**Oval drop-leaf dining table: product brief**

**Who and why**
- For households whose dining room is also a passage, study or playroom. They want a full table for meals and a narrow side table against the wall the rest of the day.
- An oval drop-leaf table: a fixed middle, with a leaf hanging along each long side. Plain country look.

**Use**
- Six diners in comfort, eight at a squeeze.
- Set up and folded away about once a day for 15 years by one adult, without tools or loose parts.
- Heated houses, 35 to 65 % humidity. Scrubbed often, and sanded back by the owner after some years.
- Slid across floors more often than it is lifted.

**Targets**
- Folded depth: 620 mm at most.
- Open top: at least 1,600 × 1,300 mm, and no longer than 2,000 mm.
- Height: the usual dining range, 730 to 770 mm.
- Mass: 55 kg at most, for two people to carry.
- Lifting a leaf: 50 N at most at its outer edge.
- Raised leaf: level with the middle within 1 mm, gap no wider than 2 mm.
- A diner at the middle of a long side has at least 450 mm between any legs in front.
- Loads: 750 N anywhere on the fixed middle and 400 N anywhere on a raised leaf, without tipping or breaking.

**Volume and cost**
- 120 a year.
- Works cost £450 at most, labour included. No tooling bought for this table alone.

**Maker**
- A small furniture workshop. It works solid timber, sheet and veneer, bends and laminates, upholsters, sprays and oils, and does light metalwork. It has saws, a lathe, a router, a mill and presses. Trade suppliers offer hardware, castings, laser-cut and folded steel, turned parts and glass.

**Design reasoning**

**How big an oval, and how narrow a side table**

A diner needs about 600 mm of rim, so eight need 4,800 mm. I take an open top of 1,791 × 1,480 mm. Its rim is about 5,150 mm, or 644 mm each. The fixed middle is 496 mm wide and each leaf 491 mm. Folded, two 27 mm leaves and their hinges bring the depth to 555 mm.

I set the height at 768 mm, near the top of the range, because the frame under the middle takes 125 mm of the legroom.

**What pushes on it**

- 400 N at a leaf's outer edge, 740 mm from the centreline.
- 750 N at the edge or end of the middle, with the leaves down.
- A foot that catches as the table is slid. The brief gives no figure, so I take 150 N. At the middle of the aprons, 678 mm up, that is 102 Nm.

**What holds up a leaf**

| Choice | Option | Result |
|---|---|---|
| Leaf support | Brackets from the frame | Feet can stand at most about 280 mm out behind the hanging leaves. 400 N × 0.46 m = 184 Nm against 48 kg × 9.81 × 0.28 = 132 Nm: it tips |
| | One swing leg a leaf | Stands at the knees of the middle diner |
| | **Two swing legs a leaf** | Legs stand 497 mm out and leave the middle free |
| Opening angle | 90° | Leg centres 207 mm apart: no room for knees |
| | **57°** | 535 mm between the square heads, 564 mm between the round legs |
| Seam | Rule joint | Hides the hinge, but needs a matched pair of cutters |
| | **Square edges** | Saw and chamfer only; shows a gap of about 7 mm or more when the leaf hangs |
| Panels | Veneered sheet | Cannot be sanded back for long |
| | **Solid boards** | Can be, but they move with the seasons |

The tooling limit settles the seam.

**Pine, because of the scales and the price**

The three panels cover 2.08 m². At 27 mm and 500 kg/m³ they weigh 28 kg, and the eight legs add about 7 kg. The whole table comes to 48 kg. Oak at 700 kg/m³ would add about 16 kg and pass the 55 kg limit, and it costs more.

A leaf weighs about 8.1 kg, with its centre 204 mm from the hinge pin. Lifting its edge takes 79 N × 204/494 = 33 N.

**Legs that park in line and stop by themselves**

Each swing leg hangs on an arm that turns about an upright pin, 392 mm from the middle of the leg's head. Parked, the leg's head is notched round the long apron, so it stands in line with the corner legs.

The pivot is a wooden knuckle: two fingers on the arm between three on a hinge rail, with 0.7 mm of play at each face. 102 Nm over finger centres 59 mm apart puts 1.7 kN on each arm finger. I choose ash for this, with the grain along the fingers. The arm's tenon is 13.9 × 74.9 mm and sees 7.8 MPa in bending at its shoulder.

A beech catch let into the leaf meets each leg. The head climbs a 15° ramp, drops behind a 2.5 mm lip and rests against a stop. Stop and lip are one piece, so the seat between them cannot drift. Lifting the leaf until its seam shuts, 2.3° past level, raises it about 10 mm at the catch. The stop stands 23 mm proud of the seat, so it still meets the head.

**A top that swells on a frame that doesn't**

Across 496 mm the middle moves about 5 mm between winter and summer. Glued down, it would split. Ten buttons hold it instead, with tongues that slide in slots in the aprons. The side buttons stand 3 mm off the aprons, and the end ones 0.2 mm, which locates the top lengthwise.

The leaf joints lie where the fittings need whole wood. The 68 mm hinge board takes the hinge flaps, and the 164 mm third board takes both catches.

**Pieces and how they are made**

At 120 tables a year everything is cut with stock tools.

| Piece | Material | Process, and what it asks |
|---|---|---|
| Leaf boards | Pine | Sawn, routed to the curve, drilled; dowels register the finished boards |
| Top boards | Pine | Sawn, drilled; ends ground to the curve, since they are too long for our router |
| Legs | Pine | Sawn square, mortised, shaped on the mill, since they outgrow our lathe; the crease at the foot keeps the cutter's 3.5 mm radius |
| Aprons, cross rails | Pine | Sawn, drilled, routed; plain square tenons |
| Bar feet | Pine | Sawn, drilled, routed 3 mm hollow underneath between the legs, so that they stand on their ends |
| Hinge rails, arms | Ash | Sawn, drilled, fingers rounded, flat-floored sockets |
| Catches, buttons | Beech | Sawn from strip, routed |
| Pivot pins | Low-carbon steel | Bright 5/16 inch rod, headed and chamfered |

Bought: six back-flap hinges, 25 × 76 × 3 mm; wood screws; 8 × 40 mm beech dowels, which also serve as pegs.

**Order of assembly**

1. Glue and screw a hinge rail to each long apron, then glue and peg the apron into its two corner legs.
2. Join the two sides with the end aprons and cross rails.
3. Peg each arm into its swing leg, mesh the knuckles and drop the pins in from above.
4. Glue up the panels on dowels, glue in the catches and hinge the panels face down.
5. Lift the top on, which covers the pins, and screw up the buttons from below.
6. Glue a bar foot under each end's two corner legs, on four dowels. They come last, to leave the way to the end buttons clear.

**Check against the brief**

- Folded depth: met, 555 mm against 620.
- Open top: met, 1,791 × 1,480 mm against at least 1,600 × 1,300 and at most 2,000 long.
- Six to eight diners: met for rim, 644 mm each for eight against 600. Leg room is to be tested.
- Height: met as drawn, 768 mm, with only 2 mm to spare.
- Mass: met, 48 kg against 55.
- Leaf lift: met, about 33 N against 50.
- Gap: met as drawn, 1.2 mm against 2. Level within 1 mm: to be tested, since it hangs on how the hinges are set.
- Room for the middle diner: met, 535 mm against 450.
- 750 N on the middle: met for tipping. At a long edge, leaves down, the load stands about 29 mm inside the ends of the bar feet; at an end, it is 168 Nm against 316. Strength is to be tested.
- 400 N on a raised leaf: met for tipping, 97 Nm against about 210 with the other leaf hanging. Hinges and screws are to be tested. So is a load on the leaf's flank, where I estimate that the far catch lifts by about 1 mm of its 2.5 mm lip.
- One adult, no tools or loose parts: missed, since nothing brakes a leaf that slips from the hand. Nothing comes loose, but one hand must hold the leaf while the other draws the legs. That is to be tested.
- Fifteen years of daily use and sliding: missed, since a swing leg's foot that catches across its arm overloads the arm's tenon. Wear is to be tested.
- Humidity: met for the middle, whose side buttons shift about 1 mm in 3 mm gaps. Cupping of the leaves is to be tested.
- Sanding back: met, since a sanding takes well under 1 mm and 4 mm stand over the deepest pilot holes. Scrubbing is to be tested on the oiled pine.
- Cost: not shown. Timber, bought parts and hours must be added up against £450 before release. Pine, square seams and bought hinges serve it. No special tooling: met.

**What stays open**

- My 150 N at a foot bends the tenons to about 11 MPa at the corner legs' peg holes and, along the arms, to about 10 MPa at theirs, where clear pine and ash break at some 80 and 100. Their glue lines are to be tested. Across an arm it is too much. There 150 N × 0.74 m = 111 Nm twists the arm's tenon to about 26 MPa in shear, more than ash stands. A broken leg drops a laid leaf, so the joint between arm and leg must be made strong enough for this twist. Still to be worked out are a joint that the leg's head can bear, in pine only 43 mm thick beside the notch, and a knuckle whose fingers take 111 Nm / 59 mm = 1.9 kN across their grain. The model that follows lacks this joint, and the leaf stay and the parked legs' catches below; all three hold up its release.
- Diners at the flanks have about 380 mm between the legs' heads, and those at the ends only 254 mm. Six and then eight people must be seated at a trial frame; if their knees don't fit, the corner legs must move apart.
- Folded and on its legs alone, the table would tip at about 115 N sideways at the top. So a bar foot, 27 mm thick, lies under each end's two corner legs, which are shortened to keep the height, and reaches out flush with the leaves: tipping takes 48 kg × 9.81 × 0.277 m / 0.768 m = 170 N, and below 0.36 friction the table slides first. It still belongs against a wall; the buyer must be asked whether it will ever stand free. The feet of a diner at the end meet the bar about 220 mm in from the rim, which the seating trial must cover.
- A falling leaf has no stay, and a parked leg has no catch. Each leaf must get a bought stay that brakes only its fall, 79 N × 0.204 m = 16 Nm, and clears the gates. Which stay does this, and where on frame and leaf it can be fixed, is still to be worked out. Each parked leg must get a catch too, so that it can't swing out as the table is carried; none is drawn yet.
- The three narrow hinges of a leaf are not meant for someone perching on its tip. The brief asks for 400 N there, which the open test of hinges and screws must cover.

design.py (build123d, millimetres) builds the pieces and their assembly, and ends with product, the parts list, where each made piece names the folder of its shop programs. Its other words: bodies: what moves as one, the first standing still; joins: how the copies of a body hold; joints: a tree, each at 0 in the pose drawn; stops: copies that meet at the end of a range; order: each copy with the way it comes from, and how far; show: about six seconds of the product at work; carries: the load of its use; yearly: how many are made in a year; spec: the ratings, loads, sizes and flows of such a product.

FILE: design.py
"""Oval pine drop-leaf table on eight pad-foot legs, four of which swing out to carry the leaves."""
from collections import namedtuple
from math import cos, degrees, radians, sin, sqrt, tan

from build123d import *


# Top and leaves
LENGTH, HEIGHT, BOARD = 1791, 768, 27
TOP_WIDTH, SEAM_LENGTH, SEAM_GAP = 496, 1724, 1.2
STAVES = 4
LEAF_BOARDS = (68, 132, 164, 127)  # widths, from the hinge outward
FACE_ROUND, EDGE_ROUND, EASE = 6, 3, 1  # the rim is rounded more on the table face than below
BLUNT = 2  # a leaf's tips are blunted by a flat instead of a round
DOWEL_D, DOWEL_LENGTH = 8, 40  # in every joint of the top and the leaves, between corner legs and bar feet, and as pegs through the tenons
DOWEL_PITCH, STAVE_DOWELS = (680, 560, 360), (-750, -250, 250, 750)

# Legs, each one length of wood from sole to head
LEG_X, SWING_X, LEG_Y = 642, 482, 162
LEG_D, ANKLE_D, FOOT_D, PAD_D = 66, 34, 57, 66  # the pad lies about the ankle's axis, so only the toe overhangs it
ANKLE_Z, TOE_Z, PAD_Z = 90, 21, 10
OFFSET, TOE_R, TOE_OUT = 11, 16, 45  # the ankle stands back toward the heel; a corner leg's toe points along the diagonal
QUIRK_R = 3.5  # a leg outgrows the lathe and is milled: the crease between pad and toe keeps the cutter's radius
BAR_WIDTH, BAR_THICK, BAR_HOLLOW = 60, 27, 3  # the bar foot under an end's corner legs, hollowed to stand on its ends
BAR_DOWEL = 11  # to either side of the ankle's axis, along the bar
HEAD, HEAD_LENGTH, POMMEL = 70, 195, 28  # square head, and the cove that leads up to it

# Frame
APRON_DEPTH, APRON_THICK, RAIL_THICK, SET_BACK, CROSS_DEPTH = 125, 27, 22, 5, 100
Tenon = namedtuple("Tenon", "thick width length outward peg")  # outward: off the rail's middle; peg: from the shoulder
LONG_TENON, END_TENON = Tenon(12, 75, 42, 4.5, 17), Tenon(12, 75, 55, 0, 32)
ARM_TENON, CROSS_TENON = Tenon(14, 75, 55, 0, 30), Tenon(12, 50, 15, 0, None)
PEG_ROWS = (-20, 20)
GLUE, PLAY, END_ROOM = 0.1, 0.7, 1  # glue line, play in a knuckle, room under a tenon or dowel

# Knuckle joints of the swing legs
PIVOT_X, ARM_THICK, GATE_OPEN = 90, 38, 57  # open, the two legs leave a sitter 560 between them
MIDDLE_FINGER, ARM_FINGER = 29, 30  # the rail's outer fingers take the rest of its depth
PIN_D, PIN_LENGTH, PIN_CHAMFER, PIN_HOLE = 7.938, 122, 0.8, 8.1  # 5/16 inch rod, a slip fit in rail and arm
PIN_HEAD_D, PIN_HEAD, PIN_SEAT_D, PIN_SEAT = 12, 2.5, 13, 3  # the pin hangs by its head, and the top covers it
HEAD_ROOM, NOTCH_ROOM = 3, 2  # over a swing leg and its arm, and under the long apron
RAIL_SCREWS = [(x, z) for x in (-35, 35) for z in (-45, 45)]

# Leg catches, let into the leaves: a leg runs up the ramp, over the lip and against the stop, and the leaf settles on it
CATCH_WIDTH, CATCH_CORNER, RECESS = 40, 10, 4
RAMP, CREST, LIP, LIP_GAP = 15, 4, 2.5, 1.5  # the ramp's angle; the lip falls to the seat at 45 degrees
STOP_LENGTH, STOP_HEIGHT = 22, 26  # the stop still meets the leg when the leaf is lifted until its seam shuts

# Buttons
BUTTON_WIDTH, BUTTON_BODY, TONGUE = 30, 38, 11
SIDE_GAP, END_GAP = 3, 0.2  # the top swells across its width; the end buttons locate it lengthwise
SLOT_DROP, SLOT_WIDTH, SLOT_LENGTH, SLOT_DEPTH = 12, 10, 50, 12
HEEL, DRAW, TONGUE_PLAY = 8, 1, 0.5  # a button bears on heel and tongue, and its screw draws it up between them
SIDE_BUTTONS, END_BUTTONS = (-400, 0, 400), (-80, 80)

# Heavy back-flap hinges, 25 x 76 x 3
HINGES = (-760, 0, 760)
HINGE_WIDTH, BARREL_D, HINGE_INSET = 25, 8, 1.5
FLAP_LENGTH, FLAP_THICK, HINGE_PIN_D, HINGE_PLAY = 38, 3, 3, 0.2
FLAP_HOLES = ((0, 13), (-7.5, 31), (7.5, 31))

# Countersunk wood screws: diameter, length, pilot drill
HINGE_SCREW, BUTTON_SCREW, RAIL_SCREW = (3.5, 25, 2.1), (4, 40, 2.4), (4, 45, 2.8)
PILOT_DEPTH, CLEAR_D, SINK_D = 23, 4.5, 8

UNDER = HEIGHT - BOARD
STAVE = TOP_WIDTH / STAVES
LEAF_WIDTH = sum(LEAF_BOARDS)
LEAF_JOINTS = [sum(LEAF_BOARDS[:n]) for n in range(len(LEAF_BOARDS) + 1)]
LEAF_R = (SEAM_LENGTH**2 / 4 + LEAF_WIDTH**2) / (2 * LEAF_WIDTH)
LEAF_TIP = SEAM_LENGTH / 2 - BLUNT
BULGE = (LENGTH - SEAM_LENGTH) / 2
END_R = (TOP_WIDTH**2 / 4 + BULGE**2) / (2 * BULGE)
SHOULDER_Z = UNDER - HEAD_LENGTH
FLARE_R = FOOT_D / 2 + OFFSET + 1  # the cove runs out just beyond the toe
APRON_Z = UNDER - APRON_DEPTH / 2
INSIDE_X, INSIDE_Y = LEG_X - HEAD / 2, LEG_Y - HEAD / 2
APRON_Y = INSIDE_Y + APRON_THICK / 2
END_X = LEG_X + HEAD / 2 - SET_BACK - RAIL_THICK / 2
CROSS_RISE = (APRON_DEPTH - CROSS_DEPTH) / 2
NOTCH = APRON_DEPTH + NOTCH_ROOM
KNUCKLE = HEAD - APRON_THICK  # the hinge rail is as thick as a swing leg's notched head
PIVOT_Y, REACH = INSIDE_Y + APRON_THICK + KNUCKLE / 2, SWING_X - PIVOT_X
ARM_LENGTH, ARM_DEPTH = REACH - HEAD / 2, APRON_DEPTH - 2 * HEAD_ROOM
OUTER_FINGER = (APRON_DEPTH - MIDDLE_FINGER) / 2 - ARM_FINGER
RAIL_SOCKETS = [(way * (MIDDLE_FINGER + ARM_FINGER) / 2, ARM_FINGER + PLAY) for way in (-1, 1)]  # level and height
ARM_SOCKETS = [(0, MIDDLE_FINGER + PLAY)] + [(way * (APRON_DEPTH - OUTER_FINGER) / 2, OUTER_FINGER + PLAY) for way in (-1, 1)]
SOCKET_FLOOR = KNUCKLE / 2 + PLAY  # from the pin
SLOT_Z = APRON_DEPTH / 2 - SLOT_DROP - SLOT_WIDTH / 2
BUTTON_THICK = SLOT_DROP + SLOT_WIDTH - TONGUE_PLAY
BUTTON_X, BUTTON_Y = END_X - (RAIL_THICK + BUTTON_BODY) / 2 - END_GAP, INSIDE_Y - BUTTON_BODY / 2 - SIDE_GAP
HINGE_Y, HINGE_Z = TOP_WIDTH / 2 - HINGE_INSET, UNDER - BARREL_D / 2
FOLDED = 2 * (HINGE_Y + BARREL_D / 2 + BOARD)  # over the hanging leaves; the bar feet are as long
LEAF_EDGE = HINGE_INSET + SEAM_GAP  # from the hinge pin

# Along a catch, from the middle of the open leg's head toward the ramp, whose toe lies below the leaf's face
STOP_X, LIP_X = -KNUCKLE / 2, KNUCKLE / 2 + LIP_GAP
RAMP_X, RAMP_RISE = LIP_X + LIP + CREST, HEAD_ROOM + LIP + EASE
CATCH_BACK, CATCH_TOE = STOP_X - STOP_LENGTH, RAMP_X + RAMP_RISE / tan(radians(RAMP))
CATCH_LENGTH, CATCH_MIDDLE = CATCH_TOE - CATCH_BACK, (CATCH_TOE + CATCH_BACK) / 2
CATCH_X, CATCH_Y = PIVOT_X + REACH * cos(radians(GATE_OPEN)), PIVOT_Y + REACH * sin(radians(GATE_OPEN)) - HINGE_Y - LEAF_EDGE
CATCHES = [Pos(hand * CATCH_X, -CATCH_Y) * Rot(Z=90 - hand * GATE_OPEN) for hand in (-1, 1)]

# Where the screws and dowels go, in the front half of the top and in a leaf
BUTTON_PILOTS = [(x, -BUTTON_Y) for x in SIDE_BUTTONS] + [(x, END_BUTTONS[0]) for x in (-BUTTON_X, BUTTON_X)]
TOP_PILOTS = [(h + x, y - HINGE_Y) for h in HINGES for x, y in FLAP_HOLES]
LEAF_PILOTS = [(h + x, LEAF_EDGE - y) for h in HINGES for x, y in FLAP_HOLES]
STAVE_PILOTS = [(BUTTON_PILOTS, BUTTON_SCREW[2]), (TOP_PILOTS, HINGE_SCREW[2])]
TOP_DOWELS = [[(x, -n * STAVE) for x in STAVE_DOWELS] for n in range(STAVES // 2)]
LEAF_DOWELS = [[(x, -y) for x in (-pitch, 0, pitch)] for y, pitch in zip(LEAF_JOINTS[1:], DOWEL_PITCH)]
DOWEL_DEPTH, PEG_DEPTH = DOWEL_LENGTH / 2 + END_ROOM, KNUCKLE

UP, DOWN = (Align.CENTER, Align.CENTER, Align.MIN), (Align.CENTER, Align.CENTER, Align.MAX)
OUT = (Align.MIN, Align.CENTER, Align.CENTER)


def strip(near, far, eased=None):
    """Section of a board between y = -near and -far; the edge at -eased meets the other panel."""
    with BuildSketch() as section:
        Polygon((-far, 0), (-near, 0), (-near, BOARD), (-far, BOARD), align=None)
        if eased is not None:
            chamfer(section.vertices().filter_by_position(Axis.X, -eased, -eased), EASE)
    return section.sketch


def stave_section(n):
    return strip(n * STAVE, (n + 1) * STAVE, TOP_WIDTH / 2 if n == STAVES // 2 - 1 else None)


def leaf_section(n):
    return strip(*LEAF_JOINTS[n:n + 2], 0 if n == 0 else None)


def rim(radius):
    """A disc of the top's thickness with the table's edge profile."""
    with BuildPart() as disc:
        Cylinder(radius, BOARD, align=UP, rotation=(0, 0, 90))
        fillet(disc.edges().sort_by(Axis.Z)[-1], FACE_ROUND)
        fillet(disc.edges().sort_by(Axis.Z)[0], EDGE_ROUND)
    return disc.part


def dowel_places(joints):
    return [Pos(x, y, BOARD / 2) * Rot(X=90) for joint in joints for x, y in joint]


def make_top_stave(n):
    """Stave n from the middle of the centre top."""
    with BuildPart() as stave:
        with BuildSketch(Plane.YZ):
            add(stave_section(n))
        extrude(amount=LENGTH, both=True)
        for end in (-1, 1):
            with Locations((end * (LENGTH / 2 - END_R), 0)):
                add(rim(END_R), mode=Mode.INTERSECT)
        with Locations(*dowel_places(TOP_DOWELS[n:n + 2])):
            Hole(DOWEL_D / 2, DOWEL_DEPTH)
        places, d = STAVE_PILOTS[n]
        with Locations(*places):
            Hole(d / 2, PILOT_DEPTH)
    return stave.part


def make_leaf_board(n):
    """Board n from the hinged edge of a leaf."""
    with BuildPart() as board:
        with Locations((0, LEAF_R - LEAF_WIDTH)):
            add(rim(LEAF_R))
        with BuildSketch(Plane.YZ):
            add(leaf_section(n))
        extrude(amount=LEAF_TIP, both=True, mode=Mode.INTERSECT)
        with Locations(*dowel_places(LEAF_DOWELS[max(n - 1, 0):n + 1])):
            Hole(DOWEL_D / 2, DOWEL_DEPTH)
        if n == 0:
            with Locations(*LEAF_PILOTS):
                Hole(HINGE_SCREW[2] / 2, PILOT_DEPTH)
        if n == 2:
            with BuildSketch():
                with Locations(*[place * Pos(X=CATCH_MIDDLE) for place in CATCHES]):
                    RectangleRounded(CATCH_LENGTH + 2 * GLUE, CATCH_WIDTH + 2 * GLUE, CATCH_CORNER + GLUE)
            extrude(amount=RECESS, mode=Mode.SUBTRACT)
    return board.part


def foot_profile():
    """Pad, toe and cove: radius and height about the ankle's axis."""
    with BuildLine() as profile:
        pad = Line((PAD_D / 2, 0), (PAD_D / 2, PAD_Z))
        toe = RadiusArc(pad @ 1, (FLARE_R, TOE_Z), -TOE_R)
        fillet(profile.vertices().sort_by(Axis.Y)[1], QUIRK_R)
        TangentArc((ANKLE_D / 2, ANKLE_Z), toe @ 1, tangent=(0, -1))
    return profile.wire()


def pommel_profile():
    """The cove from the round shoulder out to the corners of the head."""
    with BuildLine():
        return TangentArc((LEG_D / 2, SHOULDER_Z), (HEAD / sqrt(2), SHOULDER_Z + POMMEL), tangent=(0, 1))


def ankle_axis(toe):
    """The toe points to -y, turned by that angle."""
    return Vector(0, OFFSET).rotate(Axis.Z, toe)


def sole_dowels(hand):
    """Where the dowels cross from a corner leg into its bar foot."""
    ankle = ankle_axis(hand * TOE_OUT)
    return [Pos(ankle.X, ankle.Y + y, BAR_THICK) for y in (-BAR_DOWEL, BAR_DOWEL)]


def leg_joint(tenon, mouth, facing, pegged_from):
    """A tenon, the mouth of its mortise, and the mouths of its two peg holes."""
    mouth, facing, side = Vector(*mouth, APRON_Z), Vector(facing), Vector(pegged_from)
    middle = mouth - facing * tenon.peg
    entry = middle + side * (HEAD / 2 - middle.dot(side))
    return tenon, Plane(mouth, x_dir=(0, 0, 1), z_dir=facing), [Plane(entry + (0, 0, z), z_dir=side) for z in PEG_ROWS]


def corner_joints(hand):
    return [leg_joint(LONG_TENON, (-hand * HEAD / 2, LEG_Y - APRON_Y - LONG_TENON.outward), (-hand, 0), (0, 1)),
            leg_joint(END_TENON, (hand * (END_X - LEG_X), HEAD / 2), (0, 1), (hand, 0))]


def swing_joints(hand):
    return [leg_joint(ARM_TENON, (-hand * HEAD / 2, LEG_Y - PIVOT_Y), (-hand, 0), (0, -1))]


def pad_foot(ankle):
    with BuildPart() as foot:
        with BuildSketch(Plane(ankle, x_dir=(1, 0, 0), z_dir=(0, -1, 0))):
            with BuildLine():
                add(foot_profile())
                Polyline((ANKLE_D / 2, ANKLE_Z), (0, ANKLE_Z), (0, 0), (PAD_D / 2, 0))
            make_face()
        revolve(axis=Axis(ankle, (0, 0, 1)))
        Cylinder(FOOT_D / 2, ANKLE_Z, align=UP, mode=Mode.INTERSECT)
    return foot.part


def mortised_leg(length, toe, joints, sole=0):
    """Square head, taper and foot; length and sole are the heights of its two ends above the floor."""
    ankle = ankle_axis(toe)
    with BuildPart() as leg:
        with BuildSketch(Plane.XZ):
            with BuildLine():
                add(pommel := pommel_profile())
                Polyline(pommel @ 1, ((pommel @ 1).X, length), (0, length), (0, SHOULDER_Z), pommel @ 0)
            make_face()
        revolve(axis=Axis.Z)
        with BuildSketch():
            RectangleRounded(HEAD, HEAD, EDGE_ROUND)
        extrude(amount=length, mode=Mode.INTERSECT)
        for centre, z, d in ((ankle, sole + ANKLE_Z, ANKLE_D), ((0, 0), SHOULDER_Z, LEG_D)):
            with BuildSketch(Plane.XY.offset(z)), Locations(centre):
                Circle(d / 2)
        loft()
        add(Pos(Z=sole) * pad_foot(ankle))
        for tenon, mouth, pegs in joints:
            with Locations(mouth):
                Box(tenon.width, tenon.thick, tenon.length + END_ROOM, align=DOWN, mode=Mode.SUBTRACT)
            with Locations(*pegs):
                Hole(DOWEL_D / 2, PEG_DEPTH)
    return leg.part


def make_corner_leg(hand):
    """hand: 1 for the right-hand corner of a long side, -1 for the left."""
    with BuildPart() as leg:
        add(mortised_leg(UNDER, hand * TOE_OUT, corner_joints(hand), BAR_THICK))
        with Locations(*sole_dowels(hand)):
            Hole(DOWEL_D / 2, DOWEL_DEPTH)
    return leg.part


def make_swing_leg(hand):
    """Mortised for its arm, and notched to nest round the long apron."""
    with BuildPart() as leg:
        add(mortised_leg(UNDER - HEAD_ROOM, 0, swing_joints(hand)))
        with Locations((0, LEG_Y - APRON_Y, UNDER)):
            Box(HEAD, APRON_THICK, NOTCH, align=DOWN, mode=Mode.SUBTRACT)
    return leg.part


def tongue(tenon):
    """Stands out along +x from its shoulder; the rail's inner face is to +y."""
    with BuildPart() as end:
        with Locations((0, -tenon.outward)):
            Box(tenon.length, tenon.thick - GLUE, tenon.width - GLUE, align=OUT)
        if tenon.peg:
            with Locations(*[Pos(tenon.peg, 0, z) * Rot(X=90) for z in PEG_ROWS]):
                Hole(DOWEL_D / 2)
    return end.part


def tenoned_rail(half, thick, depth, tenon, buttons=()):
    """Along x, with its shoulders at +-half and its button slots in the +y face."""
    with BuildPart() as rail:
        Box(2 * half, thick, depth)
        with Locations(Pos(X=half), Pos(X=-half) * Rot(Y=180)):
            add(tongue(tenon))
        for x in buttons:
            with BuildSketch(Plane((x, thick / 2, SLOT_Z), x_dir=(1, 0, 0), z_dir=(0, 1, 0))):
                SlotOverall(SLOT_LENGTH, SLOT_WIDTH)
            extrude(amount=-SLOT_DEPTH, mode=Mode.SUBTRACT)
    return rail.part


def cross_mortises():
    return [Plane((x, APRON_THICK / 2, CROSS_RISE), x_dir=(0, 0, 1), z_dir=(0, 1, 0)) for x in (-PIVOT_X, PIVOT_X)]


def make_long_apron():
    with BuildPart() as apron:
        add(tenoned_rail(INSIDE_X, APRON_THICK, APRON_DEPTH, LONG_TENON, SIDE_BUTTONS))
        with Locations(*cross_mortises()):
            Box(CROSS_TENON.width, CROSS_TENON.thick, CROSS_TENON.length + END_ROOM, align=DOWN, mode=Mode.SUBTRACT)
        with Locations(*[Pos(x, APRON_THICK / 2, z) * Rot(X=-90) for x, z in RAIL_SCREWS]):
            CounterSinkHole(CLEAR_D / 2, SINK_D / 2, APRON_THICK, 90)
    return apron.part


def make_end_apron():
    return tenoned_rail(INSIDE_Y, RAIL_THICK, APRON_DEPTH, END_TENON, END_BUTTONS)


def make_cross_rail():
    return tenoned_rail(INSIDE_Y, RAIL_THICK, CROSS_DEPTH, CROSS_TENON)


def make_bar_foot():
    """Lies along y on the floor, under the two corner legs of the right-hand end."""
    places = [Rot(Z=turn) * Pos(Y=-LEG_Y) * place for turn, hand in ((0, 1), (180, -1)) for place in sole_dowels(hand)]
    with BuildPart() as bar:
        Box(BAR_WIDTH, FOLDED, BAR_THICK, align=UP)
        chamfer(bar.edges(), EASE)
        Box(BAR_WIDTH, 2 * INSIDE_Y, BAR_HOLLOW, align=UP, mode=Mode.SUBTRACT)
        with Locations(*places):
            Hole(DOWEL_D / 2, DOWEL_DEPTH)
    return bar.part


def knuckled(length, thick, depth, sockets):
    """Fingers of the rail's full thickness, rounded about a pin on the z axis."""
    with BuildPart() as end:
        Box(length, thick, depth, align=OUT)
        Cylinder(thick / 2, depth)
        Hole(PIN_HOLE / 2)
        for level, height in sockets:
            with Locations((0, 0, level)):
                Box(2 * SOCKET_FLOOR, thick, height, mode=Mode.SUBTRACT)
    return end.part


def make_hinge_rail():
    with BuildPart() as rail:
        with Locations((-PIVOT_X, 0)):
            add(knuckled(PIVOT_X, KNUCKLE, APRON_DEPTH, RAIL_SOCKETS))
        with Locations((-PIVOT_X, 0, APRON_DEPTH / 2)):
            Hole(PIN_SEAT_D / 2, PIN_SEAT)
        mirror(about=Plane.YZ)
        with Locations(*[Pos(x, KNUCKLE / 2, z) * Rot(X=-90) for x, z in RAIL_SCREWS]):
            Hole(RAIL_SCREW[2] / 2, PILOT_DEPTH)
    return rail.part


def make_swing_arm():
    with BuildPart() as arm:
        add(knuckled(ARM_LENGTH, ARM_THICK, ARM_DEPTH, ARM_SOCKETS))
        with Locations((ARM_LENGTH, 0)):
            add(tongue(ARM_TENON))
    return arm.part


def make_pivot_pin():
    """The head bears on z = 0."""
    with BuildPart() as pin:
        Cylinder(PIN_HEAD_D / 2, PIN_HEAD, align=UP)
        with Locations((0, 0, PIN_HEAD - PIN_LENGTH)):
            Cylinder(PIN_D / 2, PIN_LENGTH, align=UP)
        chamfer(pin.edges().sort_by(Axis.Z)[0], PIN_CHAMFER)
    return pin.part


def make_dowel():
    with BuildPart() as dowel:
        Cylinder((DOWEL_D - GLUE) / 2, DOWEL_LENGTH)  # 8 over its flutes, drawn plain with its glue line
        chamfer(dowel.edges().filter_by(GeomType.CIRCLE), EASE)
    return dowel.part


def make_button():
    """The screw stands on the z axis, and the tongue points to +x."""
    with BuildPart() as button:
        Box(BUTTON_BODY, BUTTON_WIDTH, BUTTON_THICK - DRAW, align=UP)
        with Locations(((HEEL - BUTTON_BODY) / 2, 0)):
            Box(HEEL, BUTTON_WIDTH, BUTTON_THICK, align=UP)
        with Locations(((BUTTON_BODY + TONGUE) / 2, 0)):
            Box(TONGUE, BUTTON_WIDTH, BUTTON_THICK - SLOT_DROP, align=UP)
        with Locations(Rot(X=180)):
            CounterSinkHole(CLEAR_D / 2, SINK_D / 2, BUTTON_THICK, 90)
    return button.part


def make_leg_catch():
    """The leaf's underside is at z = 0; the leg comes from +x."""
    crest = HEAD_ROOM + LIP
    with BuildPart() as catch:
        with BuildSketch(Plane.XZ):
            Polygon((CATCH_BACK, -RECESS), (CATCH_TOE, -RECESS), (CATCH_TOE, crest - RAMP_RISE), (RAMP_X, crest), (LIP_X + LIP, crest),
                    (LIP_X, HEAD_ROOM), (STOP_X, HEAD_ROOM), (STOP_X, STOP_HEIGHT), (CATCH_BACK, STOP_HEIGHT), align=None)
        extrude(amount=CATCH_WIDTH, both=True)
        with BuildSketch(), Locations((CATCH_MIDDLE, 0)):
            RectangleRounded(CATCH_LENGTH, CATCH_WIDTH, CATCH_CORNER)
        extrude(amount=STOP_HEIGHT, both=True, mode=Mode.INTERSECT)
    return catch.part

def make_flap(fixed):
    """Half of a back-flap hinge about the x axis, lying to +y: the fixed flap has the outer knuckles and the pin."""
    r, third, d = BARREL_D / 2, HINGE_WIDTH / 3, HINGE_SCREW[0]
    with BuildPart() as flap:
        with Locations((0, FLAP_LENGTH / 2, r - FLAP_THICK)):
            Box(HINGE_WIDTH, FLAP_LENGTH, FLAP_THICK, align=UP)
        Cylinder(r, HINGE_WIDTH, rotation=(0, 90, 0))
        with Locations(*([(0, 0)] if fixed else [(-third, 0), (third, 0)])):
            Box(third + HINGE_PLAY, BARREL_D + 1, BARREL_D, mode=Mode.SUBTRACT)
        if fixed:
            Cylinder(HINGE_PIN_D / 2, HINGE_WIDTH, rotation=(0, 90, 0))
        else:
            Cylinder((HINGE_PIN_D + HINGE_PLAY) / 2, HINGE_WIDTH, rotation=(0, 90, 0), mode=Mode.SUBTRACT)
        with Locations(*[Pos(x, y, r - FLAP_THICK) * Rot(X=180) for x, y in FLAP_HOLES]):
            CounterSinkHole(d / 2 + HINGE_PLAY, d, FLAP_THICK, 90)
    return flap.part


def make_screw(d, length, _pilot):
    with BuildPart() as screw:
        with BuildSketch(Plane.XZ):
            Polygon((0, 0), (0, -length), (0.04 * d, -length), (d / 2, 1.2 * d - length), (d / 2, -d / 2), (d, 0), align=None)
        revolve(axis=Axis.Z)
    return screw.part


if __name__ == "__main__":
    staves = [make_top_stave(n) for n in range(STAVES // 2)]
    boards = [make_leaf_board(n) for n in range(len(LEAF_BOARDS))]
    corner_leg, swing_leg = ({hand: make(hand) for hand in (-1, 1)} for make in (make_corner_leg, make_swing_leg))
    arm, pin, button, dowel = make_swing_arm(), make_pivot_pin(), make_button(), make_dowel()
    long_apron, end_apron, cross_rail, hinge_rail = make_long_apron(), make_end_apron(), make_cross_rail(), make_hinge_rail()
    top_flap, leaf_flap, catch, bar_foot = make_flap(True), make_flap(False), make_leg_catch(), make_bar_foot()
    hinge_screw, button_screw, rail_screw = (make_screw(*size) for size in (HINGE_SCREW, BUTTON_SCREW, RAIL_SCREW))

    sides = [Rot(Z=0), Rot(Z=180)]  # the back repeats the front
    corners = [(side, hand) for side in sides for hand in (-1, 1)]
    tops = [side * Pos(Z=UNDER) for side in sides]
    leaves = [side * Pos(0, -HINGE_Y, HINGE_Z) * Rot(X=90) * Pos(0, -LEAF_EDGE, BARREL_D / 2) for side in sides]
    top_dowels = [top * place for top, n in ((tops[0], 1), (tops[0], 0), (tops[1], 1)) for place in dowel_places([TOP_DOWELS[n]])]
    pegs = [side * Pos(hand * x, -LEG_Y) * hole.location * Pos(Z=-DOWEL_LENGTH / 2) for side, hand in corners
            for x, jointed in ((LEG_X, corner_joints), (SWING_X, swing_joints)) for _, _, holes in jointed(hand) for hole in holes]
    buttons = [top * Pos(x, y, -BUTTON_THICK) * Rot(Z=turn) for top in tops for (x, y), turn in zip(BUTTON_PILOTS, (-90, -90, -90, 180, 0))]
    upward = Rot(X=180)

    assembly = Compound(children=[
        *[top * staves[0] for top in tops],  # Top stave A
        *[top * staves[1] for top in tops],  # Top stave B
        *[leaf * boards[0] for leaf in leaves],  # Leaf board A
        *[leaf * boards[1] for leaf in leaves],  # Leaf board B
        *[leaf * boards[2] for leaf in leaves],  # Leaf board C
        *[leaf * boards[3] for leaf in leaves],  # Leaf board D
        *[leaf * place * dowel for leaf in leaves for place in dowel_places(LEAF_DOWELS)],  # Dowel
        *[place * dowel for place in top_dowels],  # Dowel
        *[side * Pos(hand * LEG_X, -LEG_Y) * place * dowel for side, hand in corners for place in sole_dowels(hand)],  # Dowel
        *[leaf * place * upward * catch for leaf in leaves for place in CATCHES],  # Leg catch
        *[side * Pos(-LEG_X, -LEG_Y) * corner_leg[-1] for side in sides],  # Left corner leg
        *[side * Pos(LEG_X, -LEG_Y) * corner_leg[1] for side in sides],  # Right corner leg
        *[side * Pos(-SWING_X, -LEG_Y) * swing_leg[-1] for side in sides],  # Left swing leg
        *[side * Pos(SWING_X, -LEG_Y) * swing_leg[1] for side in sides],  # Right swing leg
        *[side * Pos(0, -APRON_Y, APRON_Z) * long_apron for side in sides],  # Long apron
        *[side * Pos(END_X, 0, APRON_Z) * Rot(Z=90) * end_apron for side in sides],  # End apron
        *[side * Pos(PIVOT_X, 0, APRON_Z + CROSS_RISE) * Rot(Z=90) * cross_rail for side in sides],  # Cross rail
        *[side * Pos(X=LEG_X) * bar_foot for side in sides],  # Bar foot
        *[side * Pos(0, -PIVOT_Y, APRON_Z) * hinge_rail for side in sides],  # Hinge rail
        *[side * Pos(x, -INSIDE_Y, APRON_Z + z) * Rot(X=-90) * rail_screw for side in sides for x, z in RAIL_SCREWS],  # Rail screw
        *[side * Pos(hand * PIVOT_X, -PIVOT_Y, APRON_Z) * Rot(Y=90 - 90 * hand) * arm for side, hand in corners],  # Swing arm
        *[place * dowel for place in pegs],  # Peg
        *[side * Pos(hand * PIVOT_X, -PIVOT_Y, UNDER - PIN_SEAT) * pin for side, hand in corners],  # Pivot pin
        *[place * button for place in buttons],  # Button
        *[place * upward * button_screw for place in buttons],  # Button screw
        *[side * Pos(x, -HINGE_Y, HINGE_Z) * top_flap for side in sides for x in HINGES],  # Top flap
        *[side * Pos(x, -HINGE_Y, HINGE_Z) * Rot(X=90) * Rot(Z=180) * leaf_flap for side in sides for x in HINGES],  # Leaf flap
        *[top * Pos(x, y, -FLAP_THICK) * upward * hinge_screw for top in tops for x, y in TOP_PILOTS],  # Hinge screw
        *[leaf * Pos(x, y, -FLAP_THICK) * upward * hinge_screw for leaf in leaves for x, y in LEAF_PILOTS],  # Hinge screw
    ])


def copies(name, first, count):
    return [f"{name}-{n}" for n in range(first, first + count)]


def put(names, way, travel):
    return {"put": names, "from": way, "travel": travel}


def dowelled(a, b, dowels):
    """The joins of a glued joint and of the dowels or pegs that cross it."""
    return [[a, b, "glue"]] + [[name, piece, "glue"] for name in dowels for piece in (a, b)]


def glue_up(panel, first_dowel, count, way):
    """The joins and the steps that make a panel of its boards."""
    glued, steps = [], [{"put": panel[:1]}]
    for n, (a, b) in enumerate(zip(panel, panel[1:])):
        dowels = copies("Dowel", first_dowel + count * n, count)
        glued += dowelled(a, b, dowels)
        steps += [put(dowels, way, 30), put([b], way, 30)]
    return glued, steps


ABOVE, BELOW = [0, 0, 1], [0, 0, -1]
LEAF_IN, LEAF_LEVEL, LEAF_LIFTED = -10.25, 90, 90.8  # lifted, by hand or by the ramps, the lips clear the swing legs
LEAF_UP = round(LEAF_LEVEL + degrees(SEAM_GAP / (BARREL_D / 2 + BOARD - EASE)), 1)  # the seam closes
top_staves = ["Top stave B-1", "Top stave A-1", "Top stave A-2", "Top stave B-2"]
bodies, joints, stops, side_steps, end_pegs, leaf_steps, gate_steps, hanging, show = {"frame": []}, [], [], [], [], [], [], [], []
joins, top_steps = glue_up(top_staves, 19, len(STAVE_DOWELS), [0, 1, 0])

for s, (side, out) in enumerate((("front", -1), ("back", 1))):
    leaf, apron, rail = f"{side} leaf", f"Long apron-{s + 1}", f"Hinge rail-{s + 1}"
    leaf_boards = [f"Leaf board {k}-{s + 1}" for k in "ABCD"]
    leaf_screws, catches = copies("Hinge screw", 19 + 9 * s, 9), copies("Leg catch", 1 + 2 * s, 2)
    bodies[leaf] = leaf_boards + copies("Dowel", 1 + 9 * s, 9) + copies("Leaf flap", 1 + 3 * s, 3) + leaf_screws + catches
    # A hand lifts the leaf; level, it lies on the open swing legs, and let down it hangs 5 degrees in from plumb
    joints.append({"name": leaf, "type": "hinge", "on": "frame", "moves": leaf, "at": [0, out * HINGE_Y, HINGE_Z],
                   "axis": [out, 0, 0], "range": [LEAF_IN, LEAF_UP], "holds_by": "hand"})
    stops += [{"joint": leaf, "at": LEAF_IN, "between": [leaf_boards[3], f"Left swing leg-{s + 1}"]},
              {"joint": leaf, "at": LEAF_UP, "between": [leaf_boards[0], f"Top stave B-{s + 1}"]}]
    leaf_joins, steps = glue_up(leaf_boards, 1 + 9 * s, 3, BELOW)
    joins += leaf_joins + [[name, leaf_boards[2], "glue"] for name in catches]
    leaf_steps.append({"group": leaf, "steps": steps + [put(catches, [0, -out, 0], 20)]})
    hanging += [put([f"@{leaf}"], [0, out, 0], 40), put(leaf_screws, [0, -out, 0], 30)]

    joins += [[rail, apron, "glue"]] + [[cross, apron, "glue"] for cross in copies("Cross rail", 1, 2)]
    frame_side = [{"put": [apron]}, put([rail], [0, out, 0], 30), put(copies("Rail screw", 1 + 4 * s, 4), [0, -out, 0], 50)]
    for h, (which, hand) in enumerate((("Left", -1), ("Right", 1))):
        n, along = 1 + 2 * s + h, -out * hand
        corner, swing = f"{which} corner leg-{s + 1}", f"{which} swing leg-{s + 1}"
        gate, swing_arm, pivot = f"{side} gate {h + 1}", f"Swing arm-{n}", f"Pivot pin-{n}"
        side_peg, end_peg, arm_peg = (copies("Peg", 6 * n - 5 + 2 * k, 2) for k in range(3))
        # Only the 75 wide tenons and their pegs are glued: the shoulders stay dry, and move with the seasons
        joins += dowelled(apron, corner, side_peg) + dowelled(f"End apron-{1 if along > 0 else 2}", corner, end_peg)
        joins += dowelled(swing_arm, swing, arm_peg)
        joins += dowelled(f"Bar foot-{1 if along > 0 else 2}", corner, copies("Dowel", 29 + 2 * n, 2))
        frame_side += [put([corner], [along, 0, 0], 60), put(side_peg, [0, -out, 0], 45)]
        end_pegs.append(put(end_peg, [along, 0, 0], 45))
        bodies[gate] = [swing_arm, swing, *arm_peg]
        # Open, the leg stands between the lip and the stop of its catch; parked, its foot's friction and the hanging leaf keep it
        joints.append({"name": gate, "type": "hinge", "on": "frame", "moves": gate, "at": [along * PIVOT_X, out * PIVOT_Y, APRON_Z],
                       "axis": [0, 0, -hand], "range": [0, GATE_OPEN], "after": {leaf: LEAF_LIFTED}, "holds_by": [catches[h], swing]})
        stops += [{"joint": gate, "at": 0, "between": [swing, apron]}, {"joint": gate, "at": GATE_OPEN, "between": [swing, catches[h]]}]
        gate_steps += [{"group": gate, "steps": [{"put": [swing]}, put([swing_arm], [-along, 0, 0], 60), put(arm_peg, [0, out, 0], 45)]},
                       put([f"@{gate}"], [0, out, 0], 80), put([pivot], ABOVE, 120)]
    side_steps.append({"group": f"{side} side", "steps": frame_side})
    show += [{"move": {leaf: LEAF_LIFTED}, "seconds": 1.3},
             {"move": {f"{side} gate {h}": GATE_OPEN for h in (1, 2)}, "seconds": 1.3},
             {"move": {leaf: LEAF_LEVEL}, "seconds": 0.4}]

top_steps += [put([f"Top flap-{n}", f"Leaf flap-{n}"], BELOW, 20) for n in range(1, 7)]
top_steps += [put(copies("Hinge screw", 1, 18), BELOW, 30), *leaf_steps, *hanging]
button_ways = {(0, 1, 0): (1, 2, 3), (0, -1, 0): (6, 7, 8), (1, 0, 0): (4, 10), (-1, 0, 0): (5, 9)}


def made(material, *names):
    finish = "#d89a56 pine" if material == "pine" else material  # oiled to a honey colour
    return {name: {"folder": name.lower().replace(" ", "_"), "material": material, "finish": finish} for name in names}


product = {
    "name": "Oval pine drop-leaf table with four swing legs",
    "yearly": 120,
    "pieces": {
        **made("pine", "Top stave A", "Top stave B", *[f"Leaf board {k}" for k in "ABCD"]),
        **made("pine", "Left corner leg", "Right corner leg", "Left swing leg", "Right swing leg"),
        **made("pine", "Long apron", "End apron", "Cross rail", "Bar foot"),
        **made("ash", "Hinge rail", "Swing arm"),  # hard-wearing, and moves with the seasons as the pine does
        **made("beech", "Button", "Leg catch"),
        "Pivot pin": {"folder": "pivot_pin", "material": "cold-heading steel C10C", "finish": "steel"},
        **{name: {"bought": "fluted beech dowel 8 x 40", "material": "beech", "finish": "beech", "grams": 1.4} for name in ("Dowel", "Peg")},
        **{name: {"bought": "heavy steel back-flap hinge 25 x 76 x 3", "material": "steel DC01", "finish": "zinc steel", "grams": 24}
           for name in ("Top flap", "Leaf flap")},
        **{name: {"bought": f"WOOD {d}x{length}"}
           for name, (d, length, _) in (("Hinge screw", HINGE_SCREW), ("Button screw", BUTTON_SCREW), ("Rail screw", RAIL_SCREW))},
    },
    "bodies": bodies,
    "joins": joins,
    "joints": joints,
    "stops": stops,
    "order": [
        *side_steps,
        {"put": ["@front side"]},
        put(copies("End apron", 1, 2) + copies("Cross rail", 1, 2), [0, 1, 0], 60),
        put(["@back side"], [0, 1, 0], 60),
        *end_pegs,
        *gate_steps,
        {"group": "top", "steps": top_steps},  # hinged face down, with the leaves lying flat
        put(["@top"], ABOVE, 520),
        *[put([f"Button-{n}" for n in numbers], list(way), 15) for way, numbers in button_ways.items()],
        put(copies("Button screw", 1, 10), BELOW, 45),
        put(copies("Dowel", 31, 8), BELOW, 30),  # the bar feet come last, clear of the way to the end buttons
        put(copies("Bar foot", 1, 2), BELOW, 30),
    ],
    "show": show,
    "carries": [{"on": top_staves, "newtons": 750}],  # a raised leaf also carries 400 N
    "spec": {"size": [LENGTH, FOLDED, HEIGHT], "grams": 48400},
}
